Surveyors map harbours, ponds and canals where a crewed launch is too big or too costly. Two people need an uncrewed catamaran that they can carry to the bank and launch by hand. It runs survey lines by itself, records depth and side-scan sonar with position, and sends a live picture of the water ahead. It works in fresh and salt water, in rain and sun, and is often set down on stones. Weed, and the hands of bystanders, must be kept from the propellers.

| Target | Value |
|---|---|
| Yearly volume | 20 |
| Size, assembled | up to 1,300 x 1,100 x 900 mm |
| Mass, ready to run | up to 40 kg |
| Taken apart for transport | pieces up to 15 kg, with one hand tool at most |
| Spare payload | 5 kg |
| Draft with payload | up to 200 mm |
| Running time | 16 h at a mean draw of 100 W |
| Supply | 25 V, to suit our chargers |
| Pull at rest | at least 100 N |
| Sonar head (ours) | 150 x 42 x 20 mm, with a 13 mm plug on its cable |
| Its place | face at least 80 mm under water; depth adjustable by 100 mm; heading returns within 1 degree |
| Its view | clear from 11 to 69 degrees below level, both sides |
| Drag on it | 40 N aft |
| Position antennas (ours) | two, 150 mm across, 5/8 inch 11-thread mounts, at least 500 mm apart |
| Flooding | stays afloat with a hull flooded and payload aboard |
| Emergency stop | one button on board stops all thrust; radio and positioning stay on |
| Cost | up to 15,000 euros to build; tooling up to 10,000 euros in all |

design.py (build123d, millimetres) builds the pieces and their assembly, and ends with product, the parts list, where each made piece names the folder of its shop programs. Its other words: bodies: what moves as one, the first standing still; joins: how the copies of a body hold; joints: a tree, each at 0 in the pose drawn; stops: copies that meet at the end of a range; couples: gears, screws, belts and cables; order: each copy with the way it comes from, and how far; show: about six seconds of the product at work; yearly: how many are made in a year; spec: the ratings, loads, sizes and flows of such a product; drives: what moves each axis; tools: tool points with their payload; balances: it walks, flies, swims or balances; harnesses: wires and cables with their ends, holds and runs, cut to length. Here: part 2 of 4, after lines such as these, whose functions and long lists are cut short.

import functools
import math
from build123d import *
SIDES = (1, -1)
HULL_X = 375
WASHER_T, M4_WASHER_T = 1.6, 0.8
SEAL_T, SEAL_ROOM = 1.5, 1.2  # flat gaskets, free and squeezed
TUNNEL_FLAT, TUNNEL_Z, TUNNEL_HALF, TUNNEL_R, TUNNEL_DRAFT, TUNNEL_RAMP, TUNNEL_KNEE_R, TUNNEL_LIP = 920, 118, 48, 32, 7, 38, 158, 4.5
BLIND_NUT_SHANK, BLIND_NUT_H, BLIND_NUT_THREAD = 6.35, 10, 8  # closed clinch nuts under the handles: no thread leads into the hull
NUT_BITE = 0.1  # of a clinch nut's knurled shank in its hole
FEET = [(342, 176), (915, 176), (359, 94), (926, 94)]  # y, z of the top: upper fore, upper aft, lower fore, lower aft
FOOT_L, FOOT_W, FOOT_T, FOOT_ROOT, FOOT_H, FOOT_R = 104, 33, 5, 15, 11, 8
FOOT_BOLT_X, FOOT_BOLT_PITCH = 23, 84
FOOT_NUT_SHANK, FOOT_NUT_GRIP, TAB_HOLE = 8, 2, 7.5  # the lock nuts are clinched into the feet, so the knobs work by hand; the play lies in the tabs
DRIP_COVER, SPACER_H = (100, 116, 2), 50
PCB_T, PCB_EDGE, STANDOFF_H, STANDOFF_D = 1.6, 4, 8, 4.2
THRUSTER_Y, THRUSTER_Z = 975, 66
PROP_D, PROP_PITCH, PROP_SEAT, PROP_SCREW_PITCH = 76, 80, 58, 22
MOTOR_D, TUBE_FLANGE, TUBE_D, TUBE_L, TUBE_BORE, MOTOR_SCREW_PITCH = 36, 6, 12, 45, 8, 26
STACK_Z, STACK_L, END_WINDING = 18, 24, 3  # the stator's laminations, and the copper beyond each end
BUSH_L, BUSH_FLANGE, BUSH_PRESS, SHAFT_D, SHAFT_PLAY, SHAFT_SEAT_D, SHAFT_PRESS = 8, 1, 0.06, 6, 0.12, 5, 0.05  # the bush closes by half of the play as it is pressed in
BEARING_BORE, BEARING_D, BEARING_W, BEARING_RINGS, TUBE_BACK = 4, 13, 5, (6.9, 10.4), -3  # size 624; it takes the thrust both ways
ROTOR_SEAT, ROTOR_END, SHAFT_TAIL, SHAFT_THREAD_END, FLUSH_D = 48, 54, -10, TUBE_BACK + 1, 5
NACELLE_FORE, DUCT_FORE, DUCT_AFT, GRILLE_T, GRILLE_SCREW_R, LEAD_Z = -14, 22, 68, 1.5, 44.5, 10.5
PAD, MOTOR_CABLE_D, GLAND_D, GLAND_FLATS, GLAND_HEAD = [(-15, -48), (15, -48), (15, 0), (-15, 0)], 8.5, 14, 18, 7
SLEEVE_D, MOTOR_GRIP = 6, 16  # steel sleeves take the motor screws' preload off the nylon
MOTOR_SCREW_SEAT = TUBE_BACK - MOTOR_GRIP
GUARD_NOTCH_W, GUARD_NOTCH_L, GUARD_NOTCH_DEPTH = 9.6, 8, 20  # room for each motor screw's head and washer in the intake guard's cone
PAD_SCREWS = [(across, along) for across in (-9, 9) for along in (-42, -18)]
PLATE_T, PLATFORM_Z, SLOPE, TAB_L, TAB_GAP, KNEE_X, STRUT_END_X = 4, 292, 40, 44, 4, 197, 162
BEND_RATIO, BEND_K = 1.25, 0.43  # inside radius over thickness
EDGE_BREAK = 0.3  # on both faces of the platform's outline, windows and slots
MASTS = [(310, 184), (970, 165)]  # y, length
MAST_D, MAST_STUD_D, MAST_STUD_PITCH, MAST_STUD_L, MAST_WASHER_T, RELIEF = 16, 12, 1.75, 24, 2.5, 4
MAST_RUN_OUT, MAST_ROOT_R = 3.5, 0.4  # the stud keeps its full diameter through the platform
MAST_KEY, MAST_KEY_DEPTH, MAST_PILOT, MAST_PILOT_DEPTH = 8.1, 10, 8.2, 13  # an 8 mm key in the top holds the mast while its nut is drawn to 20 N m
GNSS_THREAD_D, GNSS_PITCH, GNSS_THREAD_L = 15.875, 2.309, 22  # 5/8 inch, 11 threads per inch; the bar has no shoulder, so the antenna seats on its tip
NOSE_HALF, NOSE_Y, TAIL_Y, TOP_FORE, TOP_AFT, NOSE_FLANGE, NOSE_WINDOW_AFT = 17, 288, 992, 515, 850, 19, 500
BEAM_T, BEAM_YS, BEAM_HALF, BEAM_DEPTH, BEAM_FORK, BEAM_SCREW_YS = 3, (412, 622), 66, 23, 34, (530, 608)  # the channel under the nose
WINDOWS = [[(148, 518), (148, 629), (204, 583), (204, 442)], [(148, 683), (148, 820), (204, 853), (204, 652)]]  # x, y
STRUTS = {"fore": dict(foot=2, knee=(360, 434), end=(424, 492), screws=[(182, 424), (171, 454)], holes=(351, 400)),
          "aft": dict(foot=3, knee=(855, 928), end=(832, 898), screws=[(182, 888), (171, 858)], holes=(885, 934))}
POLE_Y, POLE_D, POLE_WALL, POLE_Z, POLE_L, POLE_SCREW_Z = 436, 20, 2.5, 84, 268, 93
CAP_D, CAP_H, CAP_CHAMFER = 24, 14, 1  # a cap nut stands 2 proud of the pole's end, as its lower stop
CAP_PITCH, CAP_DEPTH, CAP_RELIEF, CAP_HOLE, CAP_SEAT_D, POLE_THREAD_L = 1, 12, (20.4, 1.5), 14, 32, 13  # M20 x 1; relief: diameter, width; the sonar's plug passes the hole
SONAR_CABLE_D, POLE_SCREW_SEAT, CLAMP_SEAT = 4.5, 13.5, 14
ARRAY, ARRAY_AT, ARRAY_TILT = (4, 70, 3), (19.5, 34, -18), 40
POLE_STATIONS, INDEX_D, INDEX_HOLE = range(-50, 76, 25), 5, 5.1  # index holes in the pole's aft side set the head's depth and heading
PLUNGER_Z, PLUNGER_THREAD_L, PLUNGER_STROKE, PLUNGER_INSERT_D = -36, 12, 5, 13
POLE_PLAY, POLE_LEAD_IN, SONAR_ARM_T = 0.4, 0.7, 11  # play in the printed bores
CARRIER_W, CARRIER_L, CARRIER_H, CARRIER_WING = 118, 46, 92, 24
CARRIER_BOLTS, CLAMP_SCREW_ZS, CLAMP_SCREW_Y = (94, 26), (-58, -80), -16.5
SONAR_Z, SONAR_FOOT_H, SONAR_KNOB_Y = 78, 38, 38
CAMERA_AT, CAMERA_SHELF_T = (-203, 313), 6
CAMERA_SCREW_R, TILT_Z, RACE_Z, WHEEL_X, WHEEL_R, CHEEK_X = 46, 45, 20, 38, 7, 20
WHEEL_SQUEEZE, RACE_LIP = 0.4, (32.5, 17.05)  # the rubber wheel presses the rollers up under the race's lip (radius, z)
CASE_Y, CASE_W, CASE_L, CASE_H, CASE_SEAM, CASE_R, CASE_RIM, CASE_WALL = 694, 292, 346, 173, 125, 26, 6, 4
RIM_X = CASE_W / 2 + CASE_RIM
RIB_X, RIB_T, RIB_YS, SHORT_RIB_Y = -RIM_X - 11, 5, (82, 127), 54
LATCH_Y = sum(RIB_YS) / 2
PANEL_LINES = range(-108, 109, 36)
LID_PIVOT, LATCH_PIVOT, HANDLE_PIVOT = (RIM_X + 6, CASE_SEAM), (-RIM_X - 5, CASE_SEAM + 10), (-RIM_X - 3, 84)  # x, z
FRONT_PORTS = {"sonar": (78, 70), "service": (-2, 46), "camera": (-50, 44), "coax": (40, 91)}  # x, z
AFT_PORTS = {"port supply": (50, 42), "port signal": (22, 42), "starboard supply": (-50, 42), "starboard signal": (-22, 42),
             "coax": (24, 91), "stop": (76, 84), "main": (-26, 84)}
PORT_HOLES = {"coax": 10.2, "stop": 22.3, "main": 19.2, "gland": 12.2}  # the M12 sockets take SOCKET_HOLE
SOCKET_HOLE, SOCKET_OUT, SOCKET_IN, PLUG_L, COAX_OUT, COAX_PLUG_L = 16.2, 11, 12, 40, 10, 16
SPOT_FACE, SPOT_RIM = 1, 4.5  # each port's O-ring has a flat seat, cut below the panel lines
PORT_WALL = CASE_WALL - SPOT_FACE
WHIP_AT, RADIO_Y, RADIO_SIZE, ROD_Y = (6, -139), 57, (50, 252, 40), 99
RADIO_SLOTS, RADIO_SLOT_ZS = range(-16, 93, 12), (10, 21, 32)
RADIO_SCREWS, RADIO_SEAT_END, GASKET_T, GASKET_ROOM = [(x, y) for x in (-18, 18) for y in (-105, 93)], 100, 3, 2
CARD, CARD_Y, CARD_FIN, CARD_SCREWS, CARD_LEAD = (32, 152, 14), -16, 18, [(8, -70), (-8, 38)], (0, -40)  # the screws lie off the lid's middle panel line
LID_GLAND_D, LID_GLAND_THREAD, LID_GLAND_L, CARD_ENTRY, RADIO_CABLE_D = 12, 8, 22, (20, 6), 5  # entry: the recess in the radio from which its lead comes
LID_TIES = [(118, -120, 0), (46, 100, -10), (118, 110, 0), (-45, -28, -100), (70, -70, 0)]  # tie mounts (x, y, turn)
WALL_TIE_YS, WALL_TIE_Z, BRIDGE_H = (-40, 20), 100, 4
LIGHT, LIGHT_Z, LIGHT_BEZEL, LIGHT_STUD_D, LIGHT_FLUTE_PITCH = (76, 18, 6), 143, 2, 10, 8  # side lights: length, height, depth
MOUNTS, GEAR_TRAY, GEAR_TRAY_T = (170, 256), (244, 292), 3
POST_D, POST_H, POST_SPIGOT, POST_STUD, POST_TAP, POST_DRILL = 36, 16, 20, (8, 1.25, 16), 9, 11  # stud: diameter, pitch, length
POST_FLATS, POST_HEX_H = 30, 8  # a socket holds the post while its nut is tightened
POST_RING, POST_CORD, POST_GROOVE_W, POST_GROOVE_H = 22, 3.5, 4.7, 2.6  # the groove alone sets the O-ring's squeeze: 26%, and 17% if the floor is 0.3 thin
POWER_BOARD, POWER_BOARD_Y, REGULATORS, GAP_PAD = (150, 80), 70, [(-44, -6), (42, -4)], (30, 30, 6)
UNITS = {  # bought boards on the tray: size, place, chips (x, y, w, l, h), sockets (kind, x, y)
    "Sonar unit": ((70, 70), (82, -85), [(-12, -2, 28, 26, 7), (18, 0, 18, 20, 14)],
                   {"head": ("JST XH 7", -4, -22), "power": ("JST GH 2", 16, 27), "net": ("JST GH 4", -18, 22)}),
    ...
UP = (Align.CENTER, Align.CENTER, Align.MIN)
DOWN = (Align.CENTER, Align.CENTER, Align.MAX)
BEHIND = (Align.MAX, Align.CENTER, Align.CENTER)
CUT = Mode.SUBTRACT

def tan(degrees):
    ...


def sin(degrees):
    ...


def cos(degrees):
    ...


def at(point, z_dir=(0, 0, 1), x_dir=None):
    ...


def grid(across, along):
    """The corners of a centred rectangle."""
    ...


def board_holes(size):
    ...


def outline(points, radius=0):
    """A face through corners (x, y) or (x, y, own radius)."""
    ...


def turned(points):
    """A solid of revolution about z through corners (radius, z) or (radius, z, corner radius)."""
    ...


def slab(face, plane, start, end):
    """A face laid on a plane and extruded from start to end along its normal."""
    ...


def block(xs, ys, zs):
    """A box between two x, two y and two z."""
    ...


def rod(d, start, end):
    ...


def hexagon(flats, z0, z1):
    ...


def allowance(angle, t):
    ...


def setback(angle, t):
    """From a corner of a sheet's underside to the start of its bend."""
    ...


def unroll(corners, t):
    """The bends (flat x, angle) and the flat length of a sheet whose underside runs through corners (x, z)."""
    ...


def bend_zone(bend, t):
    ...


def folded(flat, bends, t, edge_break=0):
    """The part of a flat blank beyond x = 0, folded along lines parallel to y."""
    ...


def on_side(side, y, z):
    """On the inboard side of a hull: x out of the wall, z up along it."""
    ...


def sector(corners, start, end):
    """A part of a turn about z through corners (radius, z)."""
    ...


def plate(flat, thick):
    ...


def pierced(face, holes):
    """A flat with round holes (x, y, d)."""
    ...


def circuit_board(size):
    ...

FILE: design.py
# ======== Thruster pieces

def make_thruster_body():
    roof = TUNNEL_Z - THRUSTER_Z - SEAL_ROOM
    with BuildPart() as body:
        add(turned([(42, DUCT_FORE, 1), (45, DUCT_FORE, 1), (46, 32, 30), (43, DUCT_AFT), (40, DUCT_AFT), (PROP_D / 2 + 1.5, 32, 20)]))  # duct
        add(rod(42, (0, 0, NACELLE_FORE), (0, 0, TUBE_FLANGE - 1)))
        with PolarLocations(0, 4, 45):
            add(slab(outline([(19, -12), (44.5, 24), (44.5, 30), (41.5, 30), (19, 2)]), Plane.XZ, -1.5, 1.5))  # struts
        add(slab(outline([(19, NACELLE_FORE), (22, NACELLE_FORE), (roof - 9, -40), (roof - 9, 0), (19, 3)]), Plane.XZ, -6, 6))  # pylon
        add(slab(outline(PAD, 5), Plane.YZ, roof - 11, roof))
        add(block((roof - 9, roof), (-13, 13), (0, DUCT_FORE + 1)))  # fork: the cable gland slides in from the side, and is held by its flats
        add([block((roof + SEAL_ROOM - GLAND_HEAD - 0.3, roof), (-GLAND_FLATS / 2 / cos(30) - 0.3, 14), (LEAD_Z - GLAND_FLATS / 2 - 0.2, LEAD_Z + GLAND_FLATS / 2 + 0.2)),
             block((roof - 10, roof), (-5, 14), (LEAD_Z - 5, LEAD_Z + 5))], mode=CUT)
        add([rod(5, (roof, y, z), (roof - 9.5, y, z)) for y, z in PAD_SCREWS], mode=CUT)
        add(turned([(0, NACELLE_FORE), (5.3, NACELLE_FORE), (5.3, TUBE_BACK), (MOTOR_D / 2 + 0.15, TUBE_BACK), (MOTOR_D / 2 + 0.15, 4.4), (MOTOR_D / 2 + 0.75, 5), (0, 5)]), mode=CUT)
        with GridLocations(0, MOTOR_SCREW_PITCH, 1, 2):
            Cylinder(SLEEVE_D / 2 + 0.15, -NACELLE_FORE, align=DOWN, mode=CUT)
        with Locations((0, 0, DUCT_AFT)), PolarLocations(GRILLE_SCREW_R, 3, 60):
            Cylinder(3.6, 16, align=DOWN)
            Cylinder(1.15, 10, align=DOWN, mode=CUT)
    return body.part


def make_thruster_gasket():
    return plate(pierced(outline(PAD, 5), [(x, y, 4.2) for x, y in PAD_SCREWS]), SEAL_T)


def make_intake_guard():
    with BuildPart() as guard:
        for r, z in ((26.6, -12.5), (33.2, -5), (43.3, 18)):  # hoops, open at the pylon
            revolve(Rot(0, 0, 22.5) * (Plane.XZ * (Pos(r, z) * outline(grid(2.4, 4)))), Axis.Z, 315)
        with PolarLocations(0, 8, 22.5):
            add(slab(outline([(14, -27), (35, -9), (45, 15), (45, DUCT_FORE - 0.3), (41, DUCT_FORE - 0.3), (30, -6), (14, -20)]), Plane.XZ, -1.25, 1.25))
        bar = [(32.6, -4.5), (34.2, -6.5), (44.2, 17), (42.4, 19)]
        with Locations(*[Rot(0, 0, a + b) for a in range(45, 360, 45) for b in (-13.5, -4.5, 4.5, 13.5)]):
            add(slab(outline(bar), Plane.XZ, -0.9, 0.9))  # finger bars, less than 6 apart
        add(sector(bar, -22.5, 22.5).cut(block((0, 60), (-6.4, 6.4), (-20, 30)), block((39.4, 60), (-20, 20), (-20, 30))).solids())  # webs that close the guard beside the pylon
        add(turned([(0, -38), (13, -38, 12), (21, -20, 14), (21, NACELLE_FORE), (0, NACELLE_FORE)]))
        with BuildSketch(Plane.XY.offset(MOTOR_SCREW_SEAT)):  # the notches are open to the cone's flank, between two ribs
            with GridLocations(0, MOTOR_SCREW_PITCH + GUARD_NOTCH_L, 1, 2):
                SlotCenterToCenter(GUARD_NOTCH_L, GUARD_NOTCH_W, rotation=90)
        extrude(amount=-GUARD_NOTCH_DEPTH, mode=CUT)
        with GridLocations(0, MOTOR_SCREW_PITCH, 1, 2):
            Hole(SLEEVE_D / 2 + 0.15)
    return guard.part


def make_outlet_grille():
    with BuildPart() as grille:
        with BuildSketch():
            Circle(43)
            with PolarLocations(GRILLE_SCREW_R, 3, 60):
                Circle(4.5)
                Circle(1.6, mode=CUT)
            Circle(39.5, mode=CUT)
            Circle(20)  # covers the propeller's hub
            Rectangle(2, 82)  # ties the bars
            for y in (-32.85, -25.55, -18.25, -10.95, -3.65, 3.65, 10.95, 18.25, 25.55, 32.85):  # less than 6 apart
                with Locations((0, y)):
                    Rectangle(2 * math.sqrt(41 ** 2 - y ** 2), 1.6)
        extrude(amount=GRILLE_T)
    return grille.part


def make_propeller(side):
    sections = []
    for radius, chord, thick in ((16, 20, 3.6), (24, 26, 3), (32, 27, 2.4), (PROP_D / 2 + 0.5, 16, 1.8)):
        twist = side * math.degrees(math.atan(PROP_PITCH / (2 * math.pi * radius)))
        sections.append(Wire([Edge.make_ellipse(chord / 2, thick / 2, Plane((radius, 0, 41), (0, cos(twist), sin(twist)), (1, 0, 0)))]))  # 20 clear of the grille
    blade = Solid.make_loft(sections).intersect(rod(PROP_D, (0, 0, 0), (0, 0, DUCT_AFT)).rotate(Axis.Z, 180)).solid()
    with BuildPart() as propeller:
        add(turned([(0, 30), (20.2, 30), (20.2, ROTOR_END + 5, 8), (8, 65, 6), (0, 65)]))
        with PolarLocations(0, 3, 60):
            add(blade)
        add(turned([(0, 30), (MOTOR_D / 2 + 0.7, 30), (MOTOR_D / 2 + 0.2, 30.5), (MOTOR_D / 2 + 0.2, ROTOR_END), (0, ROTOR_END)]), mode=CUT)
        with Locations((0, 0, DUCT_AFT)), GridLocations(0, PROP_SCREW_PITCH, 1, 2):
            CounterBoreHole(1.7, 3.1, DUCT_AFT - PROP_SEAT, 20)
        with Locations((0, 0, DUCT_AFT)), GridLocations(PROP_SCREW_PITCH, 0, 2, 1):
            Hole(FLUSH_D / 2, 20)  # water flushes the bell and the bush
    return propeller.part


def make_bearing_tube():
    with BuildPart() as tube:
        add(rod(MOTOR_D, (0, 0, TUBE_BACK), (0, 0, TUBE_FLANGE)))
        Cylinder(TUBE_D / 2, TUBE_L, align=UP)
        add(rod(BEARING_D, (0, 0, TUBE_BACK), (0, 0, TUBE_BACK + BEARING_W)), mode=CUT)
        rims = tube.edges().filter_by(GeomType.CIRCLE).group_by(Axis.Z)
        chamfer(rims[0] + rims[-1], 0.4)
        Cylinder(TUBE_BORE / 2, TUBE_L, align=UP, mode=CUT)
        with GridLocations(0, MOTOR_SCREW_PITCH, 1, 2):
            Hole(2)  # M4
    return tube.part


def make_bush():
    with BuildPart() as bush:
        Cylinder((TUBE_BORE + BUSH_PRESS) / 2, BUSH_L, align=UP)
        chamfer(bush.edges().sort_by(Axis.Z)[-1], 0.3)
        Cylinder(TUBE_D / 2, BUSH_FLANGE, align=DOWN)
        Cylinder(SHAFT_D / 2, 3 * BUSH_L, mode=CUT)
    return bush.part


def make_shaft():
    with BuildPart() as shaft:
        add(rod(BEARING_BORE, (0, 0, SHAFT_TAIL), (0, 0, TUBE_BACK + BEARING_W)))  # M4, then the bearing's seat
        add(rod(SHAFT_D - SHAFT_PLAY, (0, 0, TUBE_BACK + BEARING_W), (0, 0, ROTOR_SEAT)))
        add(rod(SHAFT_SEAT_D + SHAFT_PRESS, (0, 0, ROTOR_SEAT), (0, 0, ROTOR_END - 0.3)))  # knurled
        rims = shaft.edges().filter_by(GeomType.CIRCLE).sort_by(Axis.Z)
        chamfer([rims[0], rims[-1]], 0.4)
    return shaft.part


def make_bearing_ring():
    seal, land = BEARING_RINGS[0] / 2 + 0.03, BEARING_RINGS[1] / 2  # the outer ring, with its balls and seals
    return make_round((seal, 0.3), (land, 0.3), (land, 0), (BEARING_D / 2, 0, 0.3), (BEARING_D / 2, BEARING_W, 0.3), (land, BEARING_W), (land, BEARING_W - 0.3), (seal, BEARING_W - 0.3))


def make_stator():
    fore, aft = STACK_Z, STACK_Z + STACK_L
    with BuildPart() as stator:
        add(turned([(0, TUBE_FLANGE), (MOTOR_D / 2, TUBE_FLANGE), (MOTOR_D / 2, fore - END_WINDING), (13, fore - END_WINDING), (13, fore), (14.5, fore),
                    (14.5, aft), (13, aft), (13, aft + END_WINDING, 2), (0, aft + END_WINDING)]))
        Cylinder(TUBE_D / 2 + 0.03, TUBE_L, align=UP, mode=CUT)
        with Locations((0, 0, STACK_Z)), PolarLocations(14.5, 12, 15):
            Box(2, 1.6, STACK_L, align=UP, mode=CUT)  # slots between the teeth
    return stator.part


def make_rotor():
    with BuildPart() as rotor:
        add(turned([(16.6, 16), (MOTOR_D / 2, 16), (MOTOR_D / 2, ROTOR_END), (SHAFT_SEAT_D / 2, ROTOR_END), (SHAFT_SEAT_D / 2, ROTOR_SEAT), (16.6, ROTOR_SEAT)]))
        with Locations((0, 0, STACK_Z + STACK_L / 2)), PolarLocations(16, 14):
            Box(2, 5, STACK_L + 1)  # magnets
        with Locations((0, 0, ROTOR_SEAT)), GridLocations(0, PROP_SCREW_PITCH, 1, 2):
            Cylinder(1.5, 10, align=UP, mode=CUT)
        with Locations((0, 0, ROTOR_SEAT)), GridLocations(PROP_SCREW_PITCH, 0, 2, 1):
            Cylinder(FLUSH_D / 2, 10, align=UP, mode=CUT)
    return rotor.part


# ======== Frame

def tab_corner(foot, reach):
    """x and z of the point on a port foot's top that lies reach from the hull."""
    point = (Pos(HULL_X, 0) * on_side(1, *FEET[foot]) * Pos(reach, 0)).position
    return point.X, point.Z


UNDER_Z = PLATFORM_Z - PLATE_T
SHOULDER_X = tab_corner(0, TAB_L)[0] - (UNDER_Z - tab_corner(0, TAB_L)[1]) / tan(SLOPE)
PLATFORM_BENDS, PLATFORM_HALF = unroll([(0, UNDER_Z), (SHOULDER_X, UNDER_Z), tab_corner(0, TAB_L), tab_corner(0, TAB_GAP)], PLATE_T)
NOSE_EDGE = Vector(bend_zone(PLATFORM_BENDS[0], PLATE_T)[0] - NOSE_HALF, TOP_FORE - NOSE_Y)
FLANGE_PLACE = at((NOSE_HALF, NOSE_Y, 0), x_dir=NOSE_EDGE.cross(Vector(0, 0, 1)))
FLANGE_BEND, FLANGE_SPAN = (1 + allowance(90, PLATE_T) / 2, -90), (26, 190)


def on_slope(side, x, y):
    """On the underside of the platform's sloping side, z up through the plate."""
    return at((side * x, y, UNDER_Z - (x - SHOULDER_X) * tan(SLOPE)), (side * sin(SLOPE), 0, cos(SLOPE)), (0, 1, 0))


STRUT_SCREWS = [on_slope(side, *screw) for side in SIDES for strut in STRUTS.values() for screw in strut["screws"]]
BEAM_SCREWS = [Pos(side * CARRIER_BOLTS[0] / 2, y, UNDER_Z) for side in SIDES for y in BEAM_SCREW_YS]


def platform_flat():
    """The port half of the platform's blank, without its nose flange."""
    (top, slope), (toe, tab) = (bend_zone(bend, PLATE_T) for bend in PLATFORM_BENDS)

    def down(x):
        return slope - setback(-SLOPE, PLATE_T) + (x - SHOULDER_X) / cos(SLOPE)

    def lug(y):
        return [(toe, y - FOOT_L / 2), (PLATFORM_HALF, y - FOOT_L / 2, 6), (PLATFORM_HALF, y + FOOT_L / 2, 6), (toe, y + FOOT_L / 2)]

    chord = [(down(230), FEET[0][0] + FOOT_L / 2 + 12, 6), (down(230), FEET[1][0] - FOOT_L / 2 - 12, 6)]
    flat = outline([(0, NOSE_Y), (NOSE_HALF, NOSE_Y, 20), (top, TOP_FORE), (slope, TOP_FORE), *lug(FEET[0][0]), *chord, *lug(FEET[1][0]),
                    (slope, TOP_AFT), (top, TOP_AFT), (NOSE_HALF, TAIL_Y, 20), (0, TAIL_Y),
                    (0, NOSE_WINDOW_AFT), (44, NOSE_WINDOW_AFT, 8), (7, 345, 6), (0, 345)])
    cuts = [outline([(down(x), y) for x, y in window], 5) for window in WINDOWS]
    cuts += [Pos(down(x), y) * Rot(0, 0, turn) * outline(grid(22, 5), 2.4) for x, y, turn in ((131, 550, -50), (135, 832, 8), (214, 345, -52))]  # lashing slots
    holes = [(0, y, MAST_STUD_D + 0.5) for y, _ in MASTS]
    holes += [(PLATFORM_HALF + TAB_GAP - FOOT_BOLT_X, y + way * FOOT_BOLT_PITCH / 2, TAB_HOLE) for y, _ in FEET[:2] for way in (-1, 1)]
    holes += [(x, POLE_Y + y, 5.5) for x, y in grid(*CARRIER_BOLTS)[2:]] + [(x, CASE_Y + y, POST_STUD[0] + 1) for x, y in grid(*MOUNTS)[2:]]
    return pierced(flat.cut(*cuts), holes)


def nose_flange_flat():
    width = bend_zone(FLANGE_BEND, PLATE_T)[1] + NOSE_FLANGE - BEND_RATIO * PLATE_T
    return outline([(0, FLANGE_SPAN[0]), (width, FLANGE_SPAN[0], 3), (width, FLANGE_SPAN[1], 3), (0, FLANGE_SPAN[1])])


def make_platform():
    with BuildPart() as platform:
        with Locations((0, 0, UNDER_Z)):
            add(folded(platform_flat(), PLATFORM_BENDS, PLATE_T, EDGE_BREAK))
            add(FLANGE_PLACE * folded(nose_flange_flat(), [FLANGE_BEND], PLATE_T, EDGE_BREAK))
            add(FLANGE_PLACE * block((-PLATE_T, 0), (FLANGE_SPAN[0] + EDGE_BREAK, FLANGE_SPAN[1] - EDGE_BREAK), (0, PLATE_T)))  # the flange's root keeps the full thickness
        mirror(about=Plane.YZ)
        with Locations(*[place * Pos(0, 0, PLATE_T) for place in STRUT_SCREWS + BEAM_SCREWS]):
            CounterSinkHole(2.25, 4.5, PLATE_T + 1, 90)
    return platform.part


def nose_beam_flat():
    """Flat and bends of a channel whose web forks round the pole."""
    bends, width = unroll([(0, 0), (BEAM_HALF - BEAM_T, 0), (BEAM_HALF - BEAM_T, BEAM_T - BEAM_DEPTH)], BEAM_T)
    fore, aft = BEAM_YS
    half = [(BEAM_FORK, NOSE_WINDOW_AFT, 12), (BEAM_FORK, fore), (width, fore), (width, aft)]
    holes = [*((x, POLE_Y + y, 5.5) for x, y in grid(*CARRIER_BOLTS)), *((place.position.X, place.position.Y, 4.5) for place in BEAM_SCREWS), (0, sum(BEAM_SCREW_YS) / 2, 64)]
    return pierced(outline([*half, *((-x, *rest) for x, *rest in half[::-1])], 3), holes), bends


def make_nose_beam():
    with BuildPart() as beam:  # clamped by the pole carrier's bolts, it carries the nose's flanges on past the shoulders and under the case
        add(folded(*nose_beam_flat(), BEAM_T))
        mirror(about=Plane.YZ)
    return beam.part


def strut_flat(side, end):
    """Flat and bends of a strut: its tab on the lower foot, its leg, and its flange under the platform."""
    strut = STRUTS[end]
    knee, tip = ((on_slope(1, x, 0) * Pos(0, 0, -PLATE_T)).position for x in (KNEE_X, STRUT_END_X))
    corners = [tab_corner(strut["foot"], TAB_GAP), tab_corner(strut["foot"], TAB_L), (knee.X, knee.Z), (tip.X, tip.Z)]
    bends, length = unroll([(-x, z) for x, z in corners], PLATE_T)
    (_, heel), (shin, thigh) = (bend_zone(bend, PLATE_T) for bend in bends)
    middle = FEET[strut["foot"]][0]
    fore, aft = ([(0, middle + way * FOOT_L / 2, 6), (heel, middle + way * FOOT_L / 2), (shin, strut["knee"][k]), (thigh, strut["knee"][k]), (length, strut["end"][k], 4)]
                 for k, way in enumerate((-1, 1)))
    holes = [(FOOT_BOLT_X - TAB_GAP, middle + way * FOOT_BOLT_PITCH / 2, TAB_HOLE) for way in (-1, 1)] + [(heel + 62, y, 8) for y in strut["holes"]]
    holes += [(length - (x - STRUT_END_X) / cos(SLOPE), y, 4.8) for x, y in strut["screws"]]
    points, holes = ([(x, side * (middle - y), *rest) for x, y, *rest in row] for row in (fore + aft[::-1], holes))
    return pierced(outline(points), holes), bends


def make_strut(side, end):
    with BuildPart() as strut:
        add(folded(*strut_flat(side, end), PLATE_T))
    return strut.part


def mast_profile(length):
    """Corners (radius, z) of the stud and of the antenna's thread, each from its tip to the bar."""
    top = length + GNSS_THREAD_L
    stud = [(MAST_STUD_D / 2 - 1.2, -MAST_STUD_L), (MAST_STUD_D / 2, 1.2 - MAST_STUD_L), (MAST_STUD_D / 2, 0, MAST_ROOT_R), (MAST_D / 2, 0)]
    head = [(GNSS_THREAD_D / 2 - 1.5, top), (GNSS_THREAD_D / 2, top - 1.5), (GNSS_THREAD_D / 2, length + RELIEF), (6.3, length + RELIEF), (6.3, length), (MAST_D / 2, length)]
    return stud, head


def make_mast(length):
    (stud, head), pilot = mast_profile(length), MAST_PILOT / 2
    with BuildPart() as mast:
        revolve(Plane.XZ * outline([(0, stud[0][1]), *stud, *head[::-1], (0, head[0][1])]), Axis.Z)
        with Locations((0, 0, head[0][1])):
            add(turned([(0, 0), (pilot, 0), (pilot, -MAST_PILOT_DEPTH), (0, -MAST_PILOT_DEPTH - pilot * tan(20))]), mode=CUT)
            add(hexagon(MAST_KEY, -MAST_KEY_DEPTH, 0), mode=CUT)
    return mast.part


CAMERA_SCREWS = [(CAMERA_SCREW_R * cos(a), CAMERA_SCREW_R * sin(a)) for a in (30, 150, 270)]


def make_camera_shelf():
    x, y = CAMERA_AT
    inner = 10 - CARRIER_BOLTS[0] / 2
    with BuildPart() as shelf:
        with BuildSketch():
            add(outline([(x + 18, y - 22), (-62, POLE_Y - 24, 20), (inner, POLE_Y - 24, 6), (inner, POLE_Y + 24, 6), (-78, POLE_Y + 24, 20), (x - 18, y + 22)]))
            with Locations(CAMERA_AT):
                Circle(63)
                with Locations(*CAMERA_SCREWS):
                    Circle(2.25, mode=CUT)
            with Locations((0, POLE_Y)), Locations(*grid(*CARRIER_BOLTS)[:2]):
                Circle(2.75, mode=CUT)
        extrude(amount=CAMERA_SHELF_T)
    return shelf.part

def make_pole_carrier():
    half = [(CARRIER_W / 2, 0), (CARRIER_W / 2, -CARRIER_WING - 14), (CARRIER_L / 2, -CARRIER_WING - 20, 38), (CARRIER_L / 2, -CARRIER_H)]
    with BuildPart() as carrier:
        add(slab(outline([*half, *((-x, *rest) for x, *rest in half[::-1])]), Plane.XZ, -CARRIER_L / 2, CARRIER_L / 2))
        with BuildSketch():  # rebate for the nose beam, round the flat seat that the pole's cap lands on
            Rectangle(CARRIER_W, CARRIER_L)
            Circle(CAP_SEAT_D / 2, mode=CUT)
        extrude(amount=-BEAM_T, mode=CUT)
        Hole((POLE_D + POLE_PLAY) / 2)
        chamfer(carrier.edges().filter_by(GeomType.CIRCLE).sort_by(Axis.Z)[0], 0.6)  # the pole comes in from below
        Box(5, CARRIER_L, CARRIER_H, align=(Align.CENTER, Align.MAX, Align.MAX), mode=CUT)  # clamp slit
        with Locations((0, 0, -BEAM_T)), Locations(*grid(*CARRIER_BOLTS)):
            Hole(3, 14)  # M5 inserts
        for z in CLAMP_SCREW_ZS:
            with Locations(at((0, CLAMP_SCREW_Y, z), (1, 0, 0), (0, 0, 1))):  # clamp screws and their captive nuts
                Cylinder(2.25, CARRIER_W, mode=CUT)
                add([rod(9.6, (0, 0, CLAMP_SEAT - M4_WASHER_T), (0, 0, CARRIER_W)), hexagon(7.3, -CARRIER_W, -CLAMP_SEAT)], mode=CUT)
        add(rod(PLUNGER_INSERT_D, (0, 0, PLUNGER_Z), (0, CARRIER_L, PLUNGER_Z)), mode=CUT)  # for the index plunger's insert
    return carrier.part


POLE_TAP = at((0, -POLE_D / 2, POLE_SCREW_Z - POLE_Z), (0, -1, 0))  # M3 for the foot
POLE_INDEX = [at((0, POLE_D / 2, UNDER_Z + PLUNGER_Z - POLE_Z - station), (0, 1, 0)) for station in POLE_STATIONS]


def make_pole():
    with BuildPart() as pole:
        Cylinder(POLE_D / 2, POLE_L, align=UP)
        chamfer(pole.edges().sort_by(Axis.Z)[-1], POLE_LEAD_IN)
        Cylinder(POLE_D / 2 - POLE_WALL, POLE_L, align=UP, mode=CUT)  # the sonar's plug passes through
        for places, d in (([POLE_TAP], 3), (POLE_INDEX, INDEX_HOLE)):
            with Locations(*places):
                Hole(d / 2, POLE_D / 2)
    return pole.part


def make_plunger():
    return make_fitting(12, 5, (INDEX_D / 2 + 0.03, -PLUNGER_THREAD_L), (5, -PLUNGER_THREAD_L), (5, 1), (INDEX_D / 2 + 0.03, 1))


def make_plunger_pin():
    tip = -PLUNGER_THREAD_L - PLUNGER_STROKE
    return make_round((0, tip), (INDEX_D / 2, tip, 0.8), (INDEX_D / 2, 5), (6.5, 5), (6, 14, 4), (10.5, 17, 1), (10.5, 21, 2), (0, 22))


def make_pole_cap():
    relief_d, relief_w = CAP_RELIEF
    with BuildPart() as cap:  # screwed down until its roof meets the pole's end
        Cylinder(CAP_D / 2, CAP_H, align=UP)
        chamfer(cap.edges().sort_by(Axis.Z)[-1], CAP_CHAMFER)
        Cylinder(CAP_HOLE / 2, CAP_H, align=UP, mode=CUT)
        Cylinder(POLE_D / 2, CAP_DEPTH, align=UP, mode=CUT)
        with Locations((0, 0, CAP_DEPTH)):
            Cylinder(relief_d / 2, relief_w, align=DOWN, mode=CUT)
    return cap.part


def make_cap_grommet():
    bore, seat, tip = SONAR_CABLE_D / 2, CAP_HOLE / 2 + 0.15, CAP_DEPTH - 8
    return make_round((bore, tip), (seat - 0.8, tip), (seat + 0.3, CAP_DEPTH), (seat, CAP_DEPTH), (seat, CAP_H), (seat + 1.5, CAP_H), (seat + 0.5, CAP_H + 1), (bore, CAP_H + 1))


def make_pole_foot():
    seat = POLE_Z - SONAR_Z
    with BuildPart() as foot:
        add(turned([(0, 0), (15.5, 0), (15.5, 14, 30), (12, 31, 40), (11.8, SONAR_FOOT_H), (0, SONAR_FOOT_H)]))
        extrude(outline([(-12, 0), (12, 0), (9, SONAR_KNOB_Y + 9, 8), (-9, SONAR_KNOB_Y + 9, 8)]), SONAR_ARM_T)
        lip = [(25, 6, 2), (25, -4), (22.2, -4), (17.8, 0.4)]
        add(slab(outline([*lip, *((-x, *rest) for x, *rest in lip[::-1])]), Plane.XZ, -60, 4))  # two lips seat the head's rounded edges without play
        add([block((-16, 16), (-16, SONAR_KNOB_Y + 10), (0, 0.4)),  # room for the thumb screw to draw the head up
             *(rod(8, (side * 17, -5, -4), (side * 17, 61, -4)) for side in SIDES)], mode=CUT)
        bore = (POLE_D + POLE_PLAY) / 2
        add(turned([(0, 0), (POLE_D / 2 - POLE_WALL, 0), (POLE_D / 2 - POLE_WALL, seat), (bore, seat), (bore, SONAR_FOOT_H - 0.4), (bore + 0.4, SONAR_FOOT_H), (0, SONAR_FOOT_H)]), mode=CUT)
        with Locations((0, SONAR_KNOB_Y, SONAR_ARM_T)):
            Hole(2.75, SONAR_ARM_T)
        with Locations(at((0, -16, POLE_SCREW_Z - SONAR_Z), (0, -1, 0))):
            CounterBoreHole(1.7, 3.2, 16 - POLE_SCREW_SEAT, 8)
    return foot.part


ARRAYS = [Pos(side * ARRAY_AT[0], *ARRAY_AT[1:]) * Rot(0, 90 - side * (90 - ARRAY_TILT), 0) for side in SIDES]  # the middle of each face, x along its beam


def make_transducer():
    with BuildPart() as head:
        extrude(outline([(-21, -24, 19), (21, -24, 19), (21, 80, 60), (10, 126, 9), (-10, 126, 9), (-21, 80, 60)]), 20, dir=(0, 0, -1))
        fillet(head.edges().group_by(Axis.Z)[-1] + head.edges().group_by(Axis.Z)[0], 4)
        Cylinder(POLE_D / 2 - POLE_WALL - POLE_PLAY / 2, 5, align=UP)  # cable boss
        with Locations((0, SONAR_KNOB_Y)):
            Hole(2.5, 11)
        with Locations(*ARRAYS):
            Box(*ARRAY, align=BEHIND, mode=CUT)  # windows of the side-scan arrays, each in a facet of the lower edge
            Box(ARRAY[0], ARRAY[1], 3 * ARRAY[2], align=(Align.MIN, Align.CENTER, Align.CENTER), mode=CUT)
    return head.part


def make_side_scan_array():
    with BuildPart() as array:
        Box(*ARRAY, align=BEHIND)
    return array.part


def make_knob(d, stud_d, stud_l):
    with BuildPart() as knob:
        add(turned([(0, 0), (d / 2 - 1, 0), (d / 2, 4, 2), (d / 2 - 4, 14, 3), (0, 15)]))
        with PolarLocations(d * 0.6, 6, 30):
            Cylinder(d / 6, 15, align=UP, mode=CUT)
        Cylinder(stud_d / 2, stud_l, align=DOWN)
    return knob.part


# ======== Antennas

GNSS_SOCKET = (18, 22, 2)


def make_gnss_antenna():
    with BuildPart() as antenna:
        with BuildSketch(Plane.XZ):
            with BuildLine():
                Polyline((0, 61), (0, GNSS_THREAD_L), (GNSS_THREAD_D / 2, GNSS_THREAD_L), (GNSS_THREAD_D / 2, 0), (24, 0), (31, 6), (48, 28), (72, 31), (75, 33), (75, 38), (73, 38))
                ThreePointArc((73, 38), (68, 44), (58, 49))
                RadiusArc((58, 49), (0, 61), -146)
            make_face()
        revolve(axis=Axis.Z)
        with Locations(GNSS_SOCKET):
            add(turned([(0, -8), (3.175, -8), (3.175, -1), (5.5, -1), (5.5, 12), (0, 12)]))  # SMA socket
    return antenna.part


def make_rod_antenna():
    with BuildPart() as antenna:
        add(turned([(0, -10), (8, -10), (8, 0), (10.5, 0), (10.5, 8), (9, 9), (9, 12), (10.5, 13), (10.5, 19), (9.7, 19), (9.7, 249), (10.2, 249), (10.2, 267, 1.5), (0, 267)]))
    return antenna.part


def make_whip():
    with BuildPart() as whip:
        add(turned([(0, 6), (3.175, 6), (3.175, 0), (6.5, 0, 1.5), (6.5, 14, 1.5), (4.8, 15), (4.8, 36), (3, 96), (1.9, 98), (1.9, 268), (3.3, 270), (3.8, 286, 1.5), (0, 286)]))
    return whip.part


# ======== Dome camera: a bought unit, looking along -y

def make_camera_base():
    with BuildPart() as base:
        add(turned([(0, 0), (59, 0, 1), (61, 7), (55, 7), (55, 3), (0, 3)]))
        with Locations(*CAMERA_SCREWS):
            Cylinder(4.5, 10, align=UP)
            Cylinder(2, 8, align=UP, mode=CUT)
    return base.part


def make_camera_cover():
    with BuildPart() as cover:
        add(turned([(57, 7), (60, 7), (60, 8), (61, 8), (59.5, 22, 40), (55.5, 32, 3), (50, 33), (48.5, 37, 1), (45.2, 37), (45.2, 31), (53, 29), (57, 20)]))
    return cover.part


def make_camera_dome():
    with BuildPart() as dome:
        with BuildSketch(Plane.XZ):
            with BuildLine():
                Polyline((43, 36), (43, 28), (52, 28), (52, 29.2), (45, 31), (45, 36))
                RadiusArc((45, 36), (0, 81), -45)
                Line((0, 81), (0, 79))
                RadiusArc((0, 79), (43, 36), 43)
            make_face()
        revolve(axis=Axis.Z)
    return dome.part


def make_camera_race():
    with BuildPart() as race:
        add(turned([(24, 3), (40, 3), (40, RACE_Z - 3), (52, RACE_Z - 3), (52, RACE_Z), (RACE_LIP[0], RACE_Z), RACE_LIP, (37, RACE_LIP[1]), (37, 7), (24, 7)]))
        with Locations((0, 0, 7)), PolarLocations(25, 24):
            Box(4, 3, 2, mode=CUT)  # code track
    return race.part


RADIAL_ROLLERS = [Rot(0, 0, a) * Pos(31.95, 0, 9) for a in (30, 150, 270)]
AXIAL_ROLLERS = [Rot(0, 0, a) * at((31.8, 0, 12), (1, 0, 0)) for a in (90, 210, 330)]


def make_camera_platform():
    with BuildPart() as platform:
        add(rod(72, (0, 0, 13.5), (0, 0, 16)))
        with Locations((0, 0, 12)), PolarLocations(0, 3, 90):
            with Locations((35.8, 0)):
                Box(8, 12, 12, mode=CUT)
            with Locations((29.3, 0, 1)):
                Box(5, 8, 6)
        add([place * rod(3, (0, 0, 0), (0, 0, 5)) for place in RADIAL_ROLLERS + AXIAL_ROLLERS])
        for x, top in ((1 - CHEEK_X, TILT_Z + 6), (CHEEK_X - 1, TILT_Z + 10)):
            add(slab(outline([(-12, 15), (12, 15), (8, top, 6), (-8, top, 6)]), Plane.YZ, x - 1, x + 1))  # cheeks
        add(rod(4.1, (-21, 0, TILT_Z), (21, 0, TILT_Z)), mode=CUT)
        with Locations((0, 0, 10)), PolarLocations(16, 4, 45):
            Cylinder(2.5, 4, align=UP)  # board bosses
    return platform.part


def make_camera_board():
    with BuildPart() as board:
        add(rod(44, (0, 0, 10 - PCB_T), (0, 0, 10)))
        with Locations((0, 0, 10 - PCB_T)):
            Box(14, 14, 2, align=DOWN)
        with Locations((23, 0, 9.5)):
            Box(7, 5, 3)  # code sensor
    return board.part


def make_camera_motor():
    with BuildPart() as motor:
        add(turned([(0, 0), (10, 0), (10, 5), (9.5, 5.5), (10, 6), (10, 11, 1), (0, 11)]))
        Cylinder(2.03, 11, align=UP, mode=CUT)
    return motor.part


def make_pan_wheel():
    z = WHEEL_X - CHEEK_X
    with BuildPart() as wheel:  # on the pan motor's rotor
        add(rod(4, (0, 0, 0.5), (0, 0, z)))
        add(turned([(0, z - 2), (WHEEL_R, z - 2, 1.8), (WHEEL_R, z + 2, 1.8), (0, z + 2)]))
    return wheel.part


def make_camera_head():
    with BuildPart() as head:
        Sphere(27, rotation=(0, 90, 0))
        with Locations((0, 3)):
            Box(35.6, 50, 60, mode=Mode.INTERSECT)
        add(rod(4, (-20, 0, 0), (30, 0, 0)))  # trunnion and tilt rotor
        with Locations(at((0, -22, 0), (0, -1, 0))):
            add(turned([(0, 0), (8, 0), (8, 5), (6, 5), (5, 3), (0, 4)]))  # lens
            with PolarLocations(12, 8):
                Cylinder(1.8, 2, align=UP)  # infrared lamps
    return head.part


# ======== Case: a stock case, which its supplier drills and spot-faces to this drawing

CASE = Pos(0, CASE_Y, PLATFORM_Z)
FRONT = {name: at((x, SPOT_FACE - CASE_L / 2, z), (0, -1, 0), (1, 0, 0)) for name, (x, z) in FRONT_PORTS.items()}
AFT = {name: at((x, CASE_L / 2 - SPOT_FACE, z), (0, 1, 0), (1, 0, 0)) for name, (x, z) in AFT_PORTS.items()}
RADIO_HOLES = [*((x, y, 4) for x, y in RADIO_SCREWS), *((x, y, 4.5) for x, y in CARD_SCREWS)]
GLAND_PORT = Pos(CARD_LEAD[0], RADIO_Y + CARD_LEAD[1], CASE_H - SPOT_FACE)
WHIP_PORT = Pos(*WHIP_AT, CASE_H - SPOT_FACE)
LIGHT_PORTS = [at((side * CASE_W / 2, 0, LIGHT_Z), (side, 0, 0), (0, 1, 0)) for side in SIDES]
LID_BRIDGES = [Pos(x, y, CASE_H - CASE_WALL) * Rot(0, 0, turn) * Rot(0, 180, 0) for x, y, turn in LID_TIES]
WALL_BRIDGES = [Pos(CASE_W / 2 - CASE_WALL, y, WALL_TIE_Z) * Rot(0, -90, 0) for y in WALL_TIE_YS]
ALONG = Plane((0, 0, 0), (1, 0, 0), (0, -1, 0))  # sections across the case: x and z


def across(face, y, thick):
    return slab(face, ALONG, -y - thick / 2, -y + thick / 2)


def pin_hole(pivot, d, y0, y1):
    return rod(d, (pivot[0], y0, pivot[1]), (pivot[0], y1, pivot[1]))


def port_hole(name):
    r = PORT_HOLES.get(name, SOCKET_HOLE) / 2
    return turned([(0, -CASE_WALL), (r, -CASE_WALL), (r, 0), (r + SPOT_RIM, 0), (r + SPOT_RIM, SPOT_FACE), (0, SPOT_FACE)])


def case_plan(grow):
    return outline(grid(CASE_W + 2 * grow, CASE_L + 2 * grow), CASE_R + grow)


def case_block(grow):
    body = slab(case_plan(grow), Plane.XY, -grow, CASE_H + grow)
    return body.fillet(16 + grow, body.edges().group_by(Axis.Z)[0] + body.edges().group_by(Axis.Z)[-1])


@functools.cache
def case_form():
    """Base and lid as one, before they are parted."""
    with BuildPart() as case:
        add(case_block(0))
        skin = case_block(1).cut(case_block(-0.8))
        for x in PANEL_LINES:
            add(skin.intersect(Solid.make_box(2, CASE_L + 4, CASE_H, Plane((x - 1, -CASE_L / 2 - 2, 6)))).solids(), mode=CUT)
        add(slab(case_plan(CASE_RIM), Plane.XY, CASE_SEAM - 12, CASE_SEAM + 8))
        add(slab(outline([(RIB_X + 3, -164, 14), (-130, -172), (-130, 172), (RIB_X + 3, 164, 14)]), Plane.XY, CASE_SEAM - 5, CASE_SEAM + 5)
            .cut(across(outline(grid(400, 400)), 0, 2 * RIB_YS[1])).solids())  # padlock lugs
        for way in (-1, 1):
            for y in RIB_YS:
                add(across(outline([(RIB_X, 0, 22), (-110, 0), (-110, CASE_H), (RIB_X, CASE_H, 30)]), way * y, RIB_T))
                add(across(outline([(RIM_X - 1, 0, 16), (110, 0), (110, CASE_H), (RIM_X - 1, CASE_H, 16)]), way * y, RIB_T))
            add(across(outline([(RIB_X, 72, 12), (-130, 72), (-110, CASE_H), (RIB_X, CASE_H, 30)]), way * SHORT_RIB_Y, RIB_T))
            add(rod(6, (RIB_X + 9, way * 148, CASE_SEAM - 13), (RIB_X + 9, way * 148, CASE_SEAM + 9)), mode=CUT)
            with Locations(*[(x, way * CASE_L / 2, CASE_SEAM - 10) for x in (-84, -60)]):
                Box(18, 6, 52, align=DOWN)  # strap lugs
        add(block((-RIM_X - 1, -CASE_W / 2), (-38, 38), (CASE_SEAM - 27, CASE_SEAM - 3)))  # label frame
        add(block((-RIM_X - 1, -RIM_X + 1), (-35, 35), (CASE_SEAM - 24.5, CASE_SEAM - 5.5)), mode=CUT)
        add(case_block(-CASE_WALL), mode=CUT)
    return case.part


def knuckle(way):
    x, z = LID_PIVOT
    return outline([(x - 7, z + way * 0.3), (x - 5, z + way * 0.3), (x, z), (x + 2, z + way * 4.5), (x - 7, z + way * 8)]).fuse(Pos(x, z) * Face(Wire.make_circle(5))).face()


def make_case_base():
    form = case_form()
    with BuildPart() as base:
        add(form)
        split(bisect_by=Plane.XY.offset(CASE_SEAM), keep=Keep.BOTTOM)
        add([across(knuckle(-1), way * LATCH_Y + y, 10) for way in (-1, 1) for y in (-20, 20)])
        add([pin_hole(LID_PIVOT, 4, -CASE_L, CASE_L), pin_hole(HANDLE_PIVOT, 4, -LATCH_Y, LATCH_Y)], mode=CUT)
        add([pin_hole(HANDLE_PIVOT, 4.2, way * LATCH_Y, way * CASE_L) for way in (-1, 1)], mode=CUT)  # the handle's pins are driven through the outer ribs
        add([place * port_hole(name) for name, place in [*FRONT.items(), *AFT.items()]], mode=CUT)
        add(rod(12, (-CASE_W / 2, 0, HANDLE_PIVOT[1]), (CASE_WALL - CASE_W / 2, 0, HANDLE_PIVOT[1])), mode=CUT)
        with Locations(*grid(*MOUNTS)):
            Cylinder(POST_SPIGOT / 2 + 0.25, CASE_WALL, align=UP, mode=CUT)
            with Locations((0, 0, PORT_WALL)):  # spot-faced to leave 3 +0.2 of floor, which the post's shoulder nips
                Cylinder(POST_D / 2 + 1, SPOT_FACE, align=UP, mode=CUT)
    return base.part


def make_case_lid():
    form, (x, z) = case_form(), LID_PIVOT
    with BuildPart() as lid:
        add(form)
        split(bisect_by=Plane.XY.offset(CASE_SEAM), keep=Keep.TOP)
        add(slab(case_plan(CASE_RIM + 1).cut(case_plan(CASE_RIM - 1)).face(), Plane.XY, z, z + 1), mode=CUT)  # seam
        for y in (-LATCH_Y, LATCH_Y):
            add(across(knuckle(1), y, 29.6))
            add(across(outline([(x, z), (x + 10 * cos(27), z - 10 * sin(27)), (x + 4, z + 2.5)]), y, 29.6))  # heel that stops the open lid
            add(across(outline([(-RIM_X, z + 7), (7 - RIM_X, z + 7), (7 - RIM_X, z + 20), (-RIM_X, z + 20)]), y, 40))  # latch stop
        add([pin_hole(LID_PIVOT, 4.2, -CASE_L, CASE_L), pin_hole(LATCH_PIVOT, 3, -CASE_L, CASE_L)], mode=CUT)
        add(slab(case_plan(3).cut(case_plan(-2)).face(), Plane.XY, z, z + 3), mode=CUT)  # seal groove
        add([WHIP_PORT * port_hole("coax"), GLAND_PORT * port_hole("gland")], mode=CUT)
        add([place * rod(LIGHT_STUD_D + 0.2, (0, 0, 0), (0, 0, -CASE_WALL)) for place in LIGHT_PORTS], mode=CUT)
        for hole_x, hole_y, d in RADIO_HOLES:
            with Locations((hole_x, RADIO_Y + hole_y, CASE_H)):
                Hole(d / 2, CASE_WALL + 1)
    return lid.part


def make_tie_mount():
    with BuildPart() as mount:
        Box(19, 19, 1.2, align=UP)
        Box(5, 10, BRIDGE_H, align=UP)
        with Locations((0, 0, 1.2)):
            Box(5, 5, 1.5, align=UP, mode=CUT)
    return mount.part


def make_case_seal():  # sponge cord, squeezed by 30%
    return plate(case_plan(3.1).cut(case_plan(-2.1)).face(), 4.2)


def make_case_latch():
    hook = CASE_SEAM - 12 - LATCH_PIVOT[1]
    with BuildPart() as latch:
        add(across(outline([(-1.8, 6.8), (-6, 4, 3), (-6, -36, 4), (-3, -42), (-5, -84, 1.5), (0, -84, 1.5), (4, -40), (4, hook - 6), (8, hook - 2), (8, hook), (4, hook), (4, 0), (3.2, 2.4)]), 0, 39.6))
        add(pin_hole((0, 0), 2.96, -20, 20), mode=CUT)
        with Locations((-6, 0, -38)):
            Box(8, 20, 16, mode=CUT)  # release button's well
        add(across(outline([(-3, -61), (-6.5, -62, 1), (-6.5, -84, 1.5), (-3, -84)]), 0, 39.6))  # raised finger pad
    return latch.part


def make_case_handle():
    inner, grip_z = SHORT_RIB_Y + RIB_T / 2 + 0.2, -52
    with BuildPart() as handle:
        with BuildSketch(Plane.YZ.shift_origin((0, 0, grip_z))):  # oval rubber grip
            Ellipse(68, 15)
        extrude(amount=8, both=True)
        fillet(handle.edges().filter_by(GeomType.ELLIPSE), 3)
        add(slab(outline([(-70, 0), (-70, -62, 14), (70, -62, 14), (70, 0), (inner, 0), (inner, -46, 6), (-inner, -46, 6), (-inner, 0)]), Plane.YZ, -6, 6))
        add([pin_hole((0, 0), 12, way * inner, way * 70) for way in (-1, 1)])
        add(pin_hole((0, 0), 4.2, -70, 70), mode=CUT)
        with Locations((-8, 0, grip_z - 1)), GridLocations(0, 20, 1, 6):
            Box(10, 8, 12, mode=CUT)  # slots of the grip
    return handle.part


def make_radio_housing():
    width, length, height = RADIO_SIZE
    low, middle, high = RADIO_SLOT_ZS

    def hood(inset):
        rings = [Pos(0, 0, z) * outline(grid(width - 2 * inset - w, length - 2 * inset - l), 12 - inset).outer_wire() for z, w, l in ((0, 0, 0), (height - inset, 6, 14))]
        solid = Solid.make_loft(rings, ruled=True)
        return solid.fillet(8 - inset, solid.edges().group_by(Axis.Z)[-1])

    with BuildPart() as housing:  # a sun shield, open below: air passes from the notch and the overhang over the radio's fins to the slots
        add(hood(0))
        add(hood(3), mode=CUT)
        for y in RADIO_SLOTS:
            add(block((-width, width), (y - 3, y + 3), (middle if y == RADIO_SLOTS[0] else low, middle if y == RADIO_SLOTS[-1] else high)), mode=CUT)
        add(block((-12, 12), (-length / 2, 6 - length / 2), (0, 3)), mode=CUT)
        with Locations(*RADIO_SCREWS):
            Cylinder(4, height - 4, align=UP)
            Cylinder(1.35, 12, align=UP, mode=CUT)
        with Locations(*[(side * (width / 2 - 1.5), RADIO_SCREWS[0][1], 30) for side in SIDES]):
            Cylinder(3.5, height, align=UP, mode=CUT)  # dimples over the fore bosses
        with Locations((0, ROD_Y, height)):
            Hole(SOCKET_HOLE / 2, 4)
    return housing.part


def make_radio_gasket():  # beds radio and hood; each hole in the lid has a seal of its own inside
    width, length, _ = RADIO_SIZE
    flat = outline([(-width / 2, -length / 2), (width / 2, -length / 2), (width / 2, RADIO_SEAT_END), (-width / 2, RADIO_SEAT_END)], 12)
    return plate(pierced(flat, [*RADIO_HOLES, (*CARD_LEAD, CARD_ENTRY[0])]), GASKET_T)


CARD_AERIAL = at((0, CARD_Y + CARD[1] / 2 + 6, CARD[2] / 2), (0, 1, 0), (1, 0, 0))


def make_radio_card():
    with BuildPart() as card:  # potted in a finned aluminium tray
        with Locations((0, CARD_Y)):
            Box(*CARD, align=UP)
            with GridLocations(0, 7.5, 1, 21):
                Box(CARD[0], 1.5, CARD[2] + CARD_FIN, align=UP)
        add(CARD_AERIAL * rod(6.35, (0, 0, 0), (0, 0, -6)))  # SMA socket
        with Locations(*CARD_SCREWS):
            Cylinder(2, 8, align=UP, mode=CUT)
        with Locations(CARD_LEAD):
            Cylinder(CARD_ENTRY[0] / 2, CARD_ENTRY[1], align=UP, mode=CUT)
    return card.part


UNIT_HOLES = [(x + dx, y + dy) for size, (x, y), *_ in [*UNITS.values(), (POWER_BOARD, (0, POWER_BOARD_Y))] for dx, dy in board_holes(size)]


def make_electronics_tray():  # it gathers the boards' heat for the four posts
    return plate(pierced(outline(grid(*GEAR_TRAY), 14), [*((x, y, STANDOFF_D) for x, y in UNIT_HOLES), *((x, y, 6.6) for x, y in grid(*MOUNTS))]), GEAR_TRAY_T)


def post_profile():
    """Corners (radius, z) from the stud's tip to the shoulder's top; the spigot stands on the platform at z = 0."""
    (d, _, length), seat = POST_STUD, PORT_WALL
    return [(d / 2 - 0.8, -length), (d / 2, 0.8 - length), (d / 2, -3), (d / 2 - 0.9, -3), (d / 2 - 0.9, 0), (POST_SPIGOT / 2 - 0.4, 0), (POST_SPIGOT / 2, 0.4),
            (POST_SPIGOT / 2, seat), (POST_D / 2, seat), (POST_D / 2, seat + POST_H)]


def make_tray_post():
    corners = post_profile()
    top = corners[-1][1]
    with BuildPart() as post:  # holds the case down, and leads the tray's heat through its floor into the platform
        revolve(Plane.XZ * outline([(0, corners[0][1]), *corners, (0, top)]), Axis.Z)
        add(up(top) * turned([(0, 0), (3, 0), (3, -POST_TAP), (2.5, -POST_TAP), (2.5, -POST_DRILL), (0, -POST_DRILL - 0.9)]), mode=CUT)  # M6
        with BuildSketch(Plane.XY.offset(PORT_WALL)):  # O-ring groove
            Circle(POST_RING / 2 + POST_GROOVE_W)
            Circle(POST_RING / 2, mode=CUT)
        extrude(amount=POST_GROOVE_H, mode=CUT)
        with BuildSketch(Plane.XY.offset(top)):  # hexagon
            Circle(POST_D)
            RegularPolygon(POST_FLATS / 2, 6, major_radius=False, mode=CUT)
        extrude(amount=-POST_HEX_H, mode=CUT)
    return post.part


def make_gap_pad():
    with BuildPart() as pad:  # squeezed by a sixth between a board and the tray
        Box(*GAP_PAD, align=UP)
    return pad.part


def socket_size(kind):
    if kind == "SMA":
        return 6.4, 6.4, 9
    poles = int(kind.split()[-1])
    return (poles * 1.25 + 3.3, 4.3, 4.3) if "GH" in kind else (poles * 2.5 + 2.4, 5.8, 7)


def make_unit(name):
    size, _, chips, sockets = UNITS[name]
    board = circuit_board(size)
    with BuildPart() as unit:
        add(board)
        for x, y, *box in [*chips, *((x, y, *socket_size(kind)) for kind, x, y in sockets.values())]:
            with Locations((x, y, PCB_T)):
                Box(*box, align=UP)
    return unit.part


# ======== Bought fittings and fasteners; a panel's outer face is z = 0
# Sockets, switches, lights, vents, glands and the rod antenna come with a face O-ring, which is not drawn

def make_round(*corners):
    with BuildPart() as part:
        revolve(Plane.XZ * outline(corners), Axis.Z)
    return part.part


def make_fitting(flats, thick, *corners):
    with BuildPart() as fitting:
        add(hexagon(flats, 0, thick))
        if bore := min(r for r, *_ in corners):
            Hole(bore)
        add(turned(corners))
    return fitting.part


def make_socket():  # M12 circular socket with an M16 x 1.5 neck
    return make_fitting(20, 3, (0, -SOCKET_IN), (8, -SOCKET_IN), (8, SOCKET_OUT), (6, SOCKET_OUT), (6, 3.5), (0, 3.5))


def make_plug(d=18):
    return make_round((0, -6), (6, -6), (6, 0), (d / 2, 0, 0.5), (d / 2, 12, 0.5), (0.4 * d, 13), (0.4 * d, 28), (4.5, 33), (4, PLUG_L), (0, PLUG_L))


def make_inlet():  # the same with pins, inside an M12 sleeve
    return make_fitting(20, 3, (0, -SOCKET_IN), (8, -SOCKET_IN), (8, 1), (6, 1), (6, SOCKET_OUT), (0, SOCKET_OUT))


def make_coupler():
    return make_round((0, 0), (6, 0), (6, -6), (9, -6, 0.5), (9, 8, 0.5), (7.2, 9), (7.2, 28), (4.5, 33), (4, PLUG_L), (0, PLUG_L))


def make_socket_cap():
    return make_round((0, -6), (6, -6), (6, 0), (13, 0), (13, 11, 2), (0, 11))


def make_coax_socket():  # SMA, with an M10 x 0.75 neck
    return make_fitting(14, 3, (0, -SOCKET_IN), (5, -SOCKET_IN), (5, 1), (3.175, 1), (3.175, COAX_OUT), (0, COAX_OUT))


def make_coax_plug():
    return make_round((0, 0), (3.175, 0), (3.175, -5), (4.6, -5), (4.6, 4), (3, 5), (2.5, COAX_PLUG_L), (0, COAX_PLUG_L))


def make_penetrator():
    bore = MOTOR_CABLE_D / 2 + 0.1
    return make_fitting(GLAND_FLATS, GLAND_HEAD, (bore, -16), (GLAND_D / 2, -16), (GLAND_D / 2, 1), (bore, 1))


def make_lid_gland():  # hangs inside the lid; its insert closes on the radio's cable
    bore, neck = RADIO_CABLE_D / 2, LID_GLAND_D / 2
    return make_fitting(17, 3.5, (bore, -LID_GLAND_THREAD), (neck, -LID_GLAND_THREAD), (neck, 5.5), (8.4, 5.5), (8.4, LID_GLAND_L, 4), (bore, LID_GLAND_L))


def make_vent():
    return make_fitting(17, 3, (0, -10), (6, -10), (6, 1), (8, 1), (8, 7, 2), (0, 7))


def make_drain_plug():
    with BuildPart() as plug:
        add(turned([(0, -10), (6, -10), (6, 0), (11, 0), (11, 3, 1), (0, 3)]))
        Box(16, 4, 10, align=UP)
    return plug.part


def make_bonding_nut():  # its flange is bonded inside the hull, so vent and drain plug are changed from outside
    return make_fitting(18, 6, (6, 0), (12, 0), (12, 1.5), (6, 1.5))


def make_side_light():
    length, high, deep = LIGHT
    with BuildPart() as light:
        with BuildSketch():  # lens
            SlotOverall(length - 2 * LIGHT_BEZEL, high - 2 * LIGHT_BEZEL)
        extrude(amount=deep)
        fillet(light.edges().group_by(Axis.Z)[-1], 3)
        with Locations((0, 0, deep)), GridLocations(LIGHT_FLUTE_PITCH, 0, 8, 1):
            Box(1, high, 1, mode=CUT)
        with BuildSketch():  # bezel
            SlotOverall(length, high)
        extrude(amount=LIGHT_BEZEL)
        Cylinder(LIGHT_STUD_D / 2, SOCKET_IN, align=DOWN)  # the leads are potted in this stud
    return light.part


def make_case_valve():
    return make_round((0, -6), (6, -6), (6, 0), (13, 0), (13, 9, 2), (0, 10))


def make_stop_switch():
    return make_round((0, -30), (10, -30), (10, -12), (11, -12), (11, 0), (14.5, 0), (14.5, 8), (9, 9), (9, 15), (19, 16), (19, 24, 4), (0, 27))


def make_main_switch():
    return make_round((0, -28), (8.5, -28), (8.5, -12), (9.5, -12), (9.5, 0), (11.5, 0), (10.5, 2.5), (7.5, 2.5), (7.5, 4, 1), (0, 4))


def make_mount_gasket():
    with BuildPart() as ring:  # seals the post's hole in the case's floor
        Torus((POST_RING + POST_CORD) / 2, POST_CORD / 2)
    return ring.part


def make_ring(bore, outside, z0, z1):
    return make_round((bore / 2, z0), (outside / 2, z0), (outside / 2, z1), (bore / 2, z1))


def make_spacer():
    with BuildPart() as spacer:
        add(hexagon(5.5, 0, SPACER_H))
        Cylinder(1.5, 6, align=DOWN)
        with Locations((0, 0, SPACER_H)):
            Hole(1.5, 8)
    return spacer.part


def make_clinch_nut():
    return make_round((1.5, -0.9), (2.1, -0.9), (2.1, 0), (3.15, 0), (3.15, 1.5), (1.5, 1.5))


def make_nut(d, flats, high, collar=0):
    with BuildPart() as nut:
        add(hexagon(flats, 0, high))
        if collar:
            Cylinder(0.45 * flats, collar, align=UP)
        Hole(d / 2)
    return nut.part


def make_foot_nut():
    body = make_nut(6, 11, 4.5, 6.5)
    with BuildPart() as nut:
        add(body)
        Cylinder((FOOT_NUT_SHANK + NUT_BITE) / 2, FOOT_NUT_GRIP, align=DOWN)  # knurled shank
        Hole(3)
    return nut.part


def make_blind_nut():
    shank = (BLIND_NUT_SHANK + NUT_BITE) / 2
    return make_round((2, -1), (shank, -1), (shank, 0), (4, 0), (4, 2), (3, 2), (3, BLIND_NUT_H, 1), (0, BLIND_NUT_H), (0, BLIND_NUT_THREAD), (2, BLIND_NUT_THREAD))


def screw(d, length, head, key):
    top = max(corner[1] for corner in head)
    with BuildPart() as part:
        add(turned([(0, -length), (0.4 * d, -length), (d / 2, 0.1 * d - length), *head, (0, top)]))
        add(hexagon(key, top - 0.4 * d, top), mode=CUT)
    return part.part


def make_cap_screw(d, length):
    r = {3: 5.5, 4: 7, 5: 8.5, 6: 10}[d] / 2
    return screw(d, length, [(d / 2, 0), (r, 0), (r, d, 0.1 * d)], 0.8 * d)


def make_button_screw(d, length):
    r = {3: 5.7, 4: 7.6, 5: 9.5, 6: 10.5}[d] / 2
    return screw(d, length, [(d / 2, 0), (r, 0), (r, 0.2 * d, 0.1 * d), (0.45 * r, 0.55 * d)], 0.6 * d)


def make_sunk_screw(d, length):
    return screw(d, length, [(d / 2, -0.62 * d), (1.12 * d, 0)], 0.6 * d)


def make_tapping_screw(d, length):
    with BuildPart() as part:
        add(turned([(0, -length), (0.1 * d, -length), (d / 2, 0.8 * d - length), (d / 2, 0), (0.95 * d, 0), (0.95 * d, 0.83 * d, 0.4 * d), (0, 0.83 * d)]))
        add(hexagon(0.7 * d, 0.4 * d, d), mode=CUT)
    return part.part


# ======== Where each copy stands; on the hulls, port copies come first

def hull(side):
    return Pos(side * HULL_X, 0)


def both(places, then=Location()):
    """Places in a hull's frame (a list, or a function of the side), on both hulls."""
    return [hull(side) * place * then for side in SIDES for place in (places(side) if callable(places) else places)]


def up(z):
    return Pos(0, 0, z)
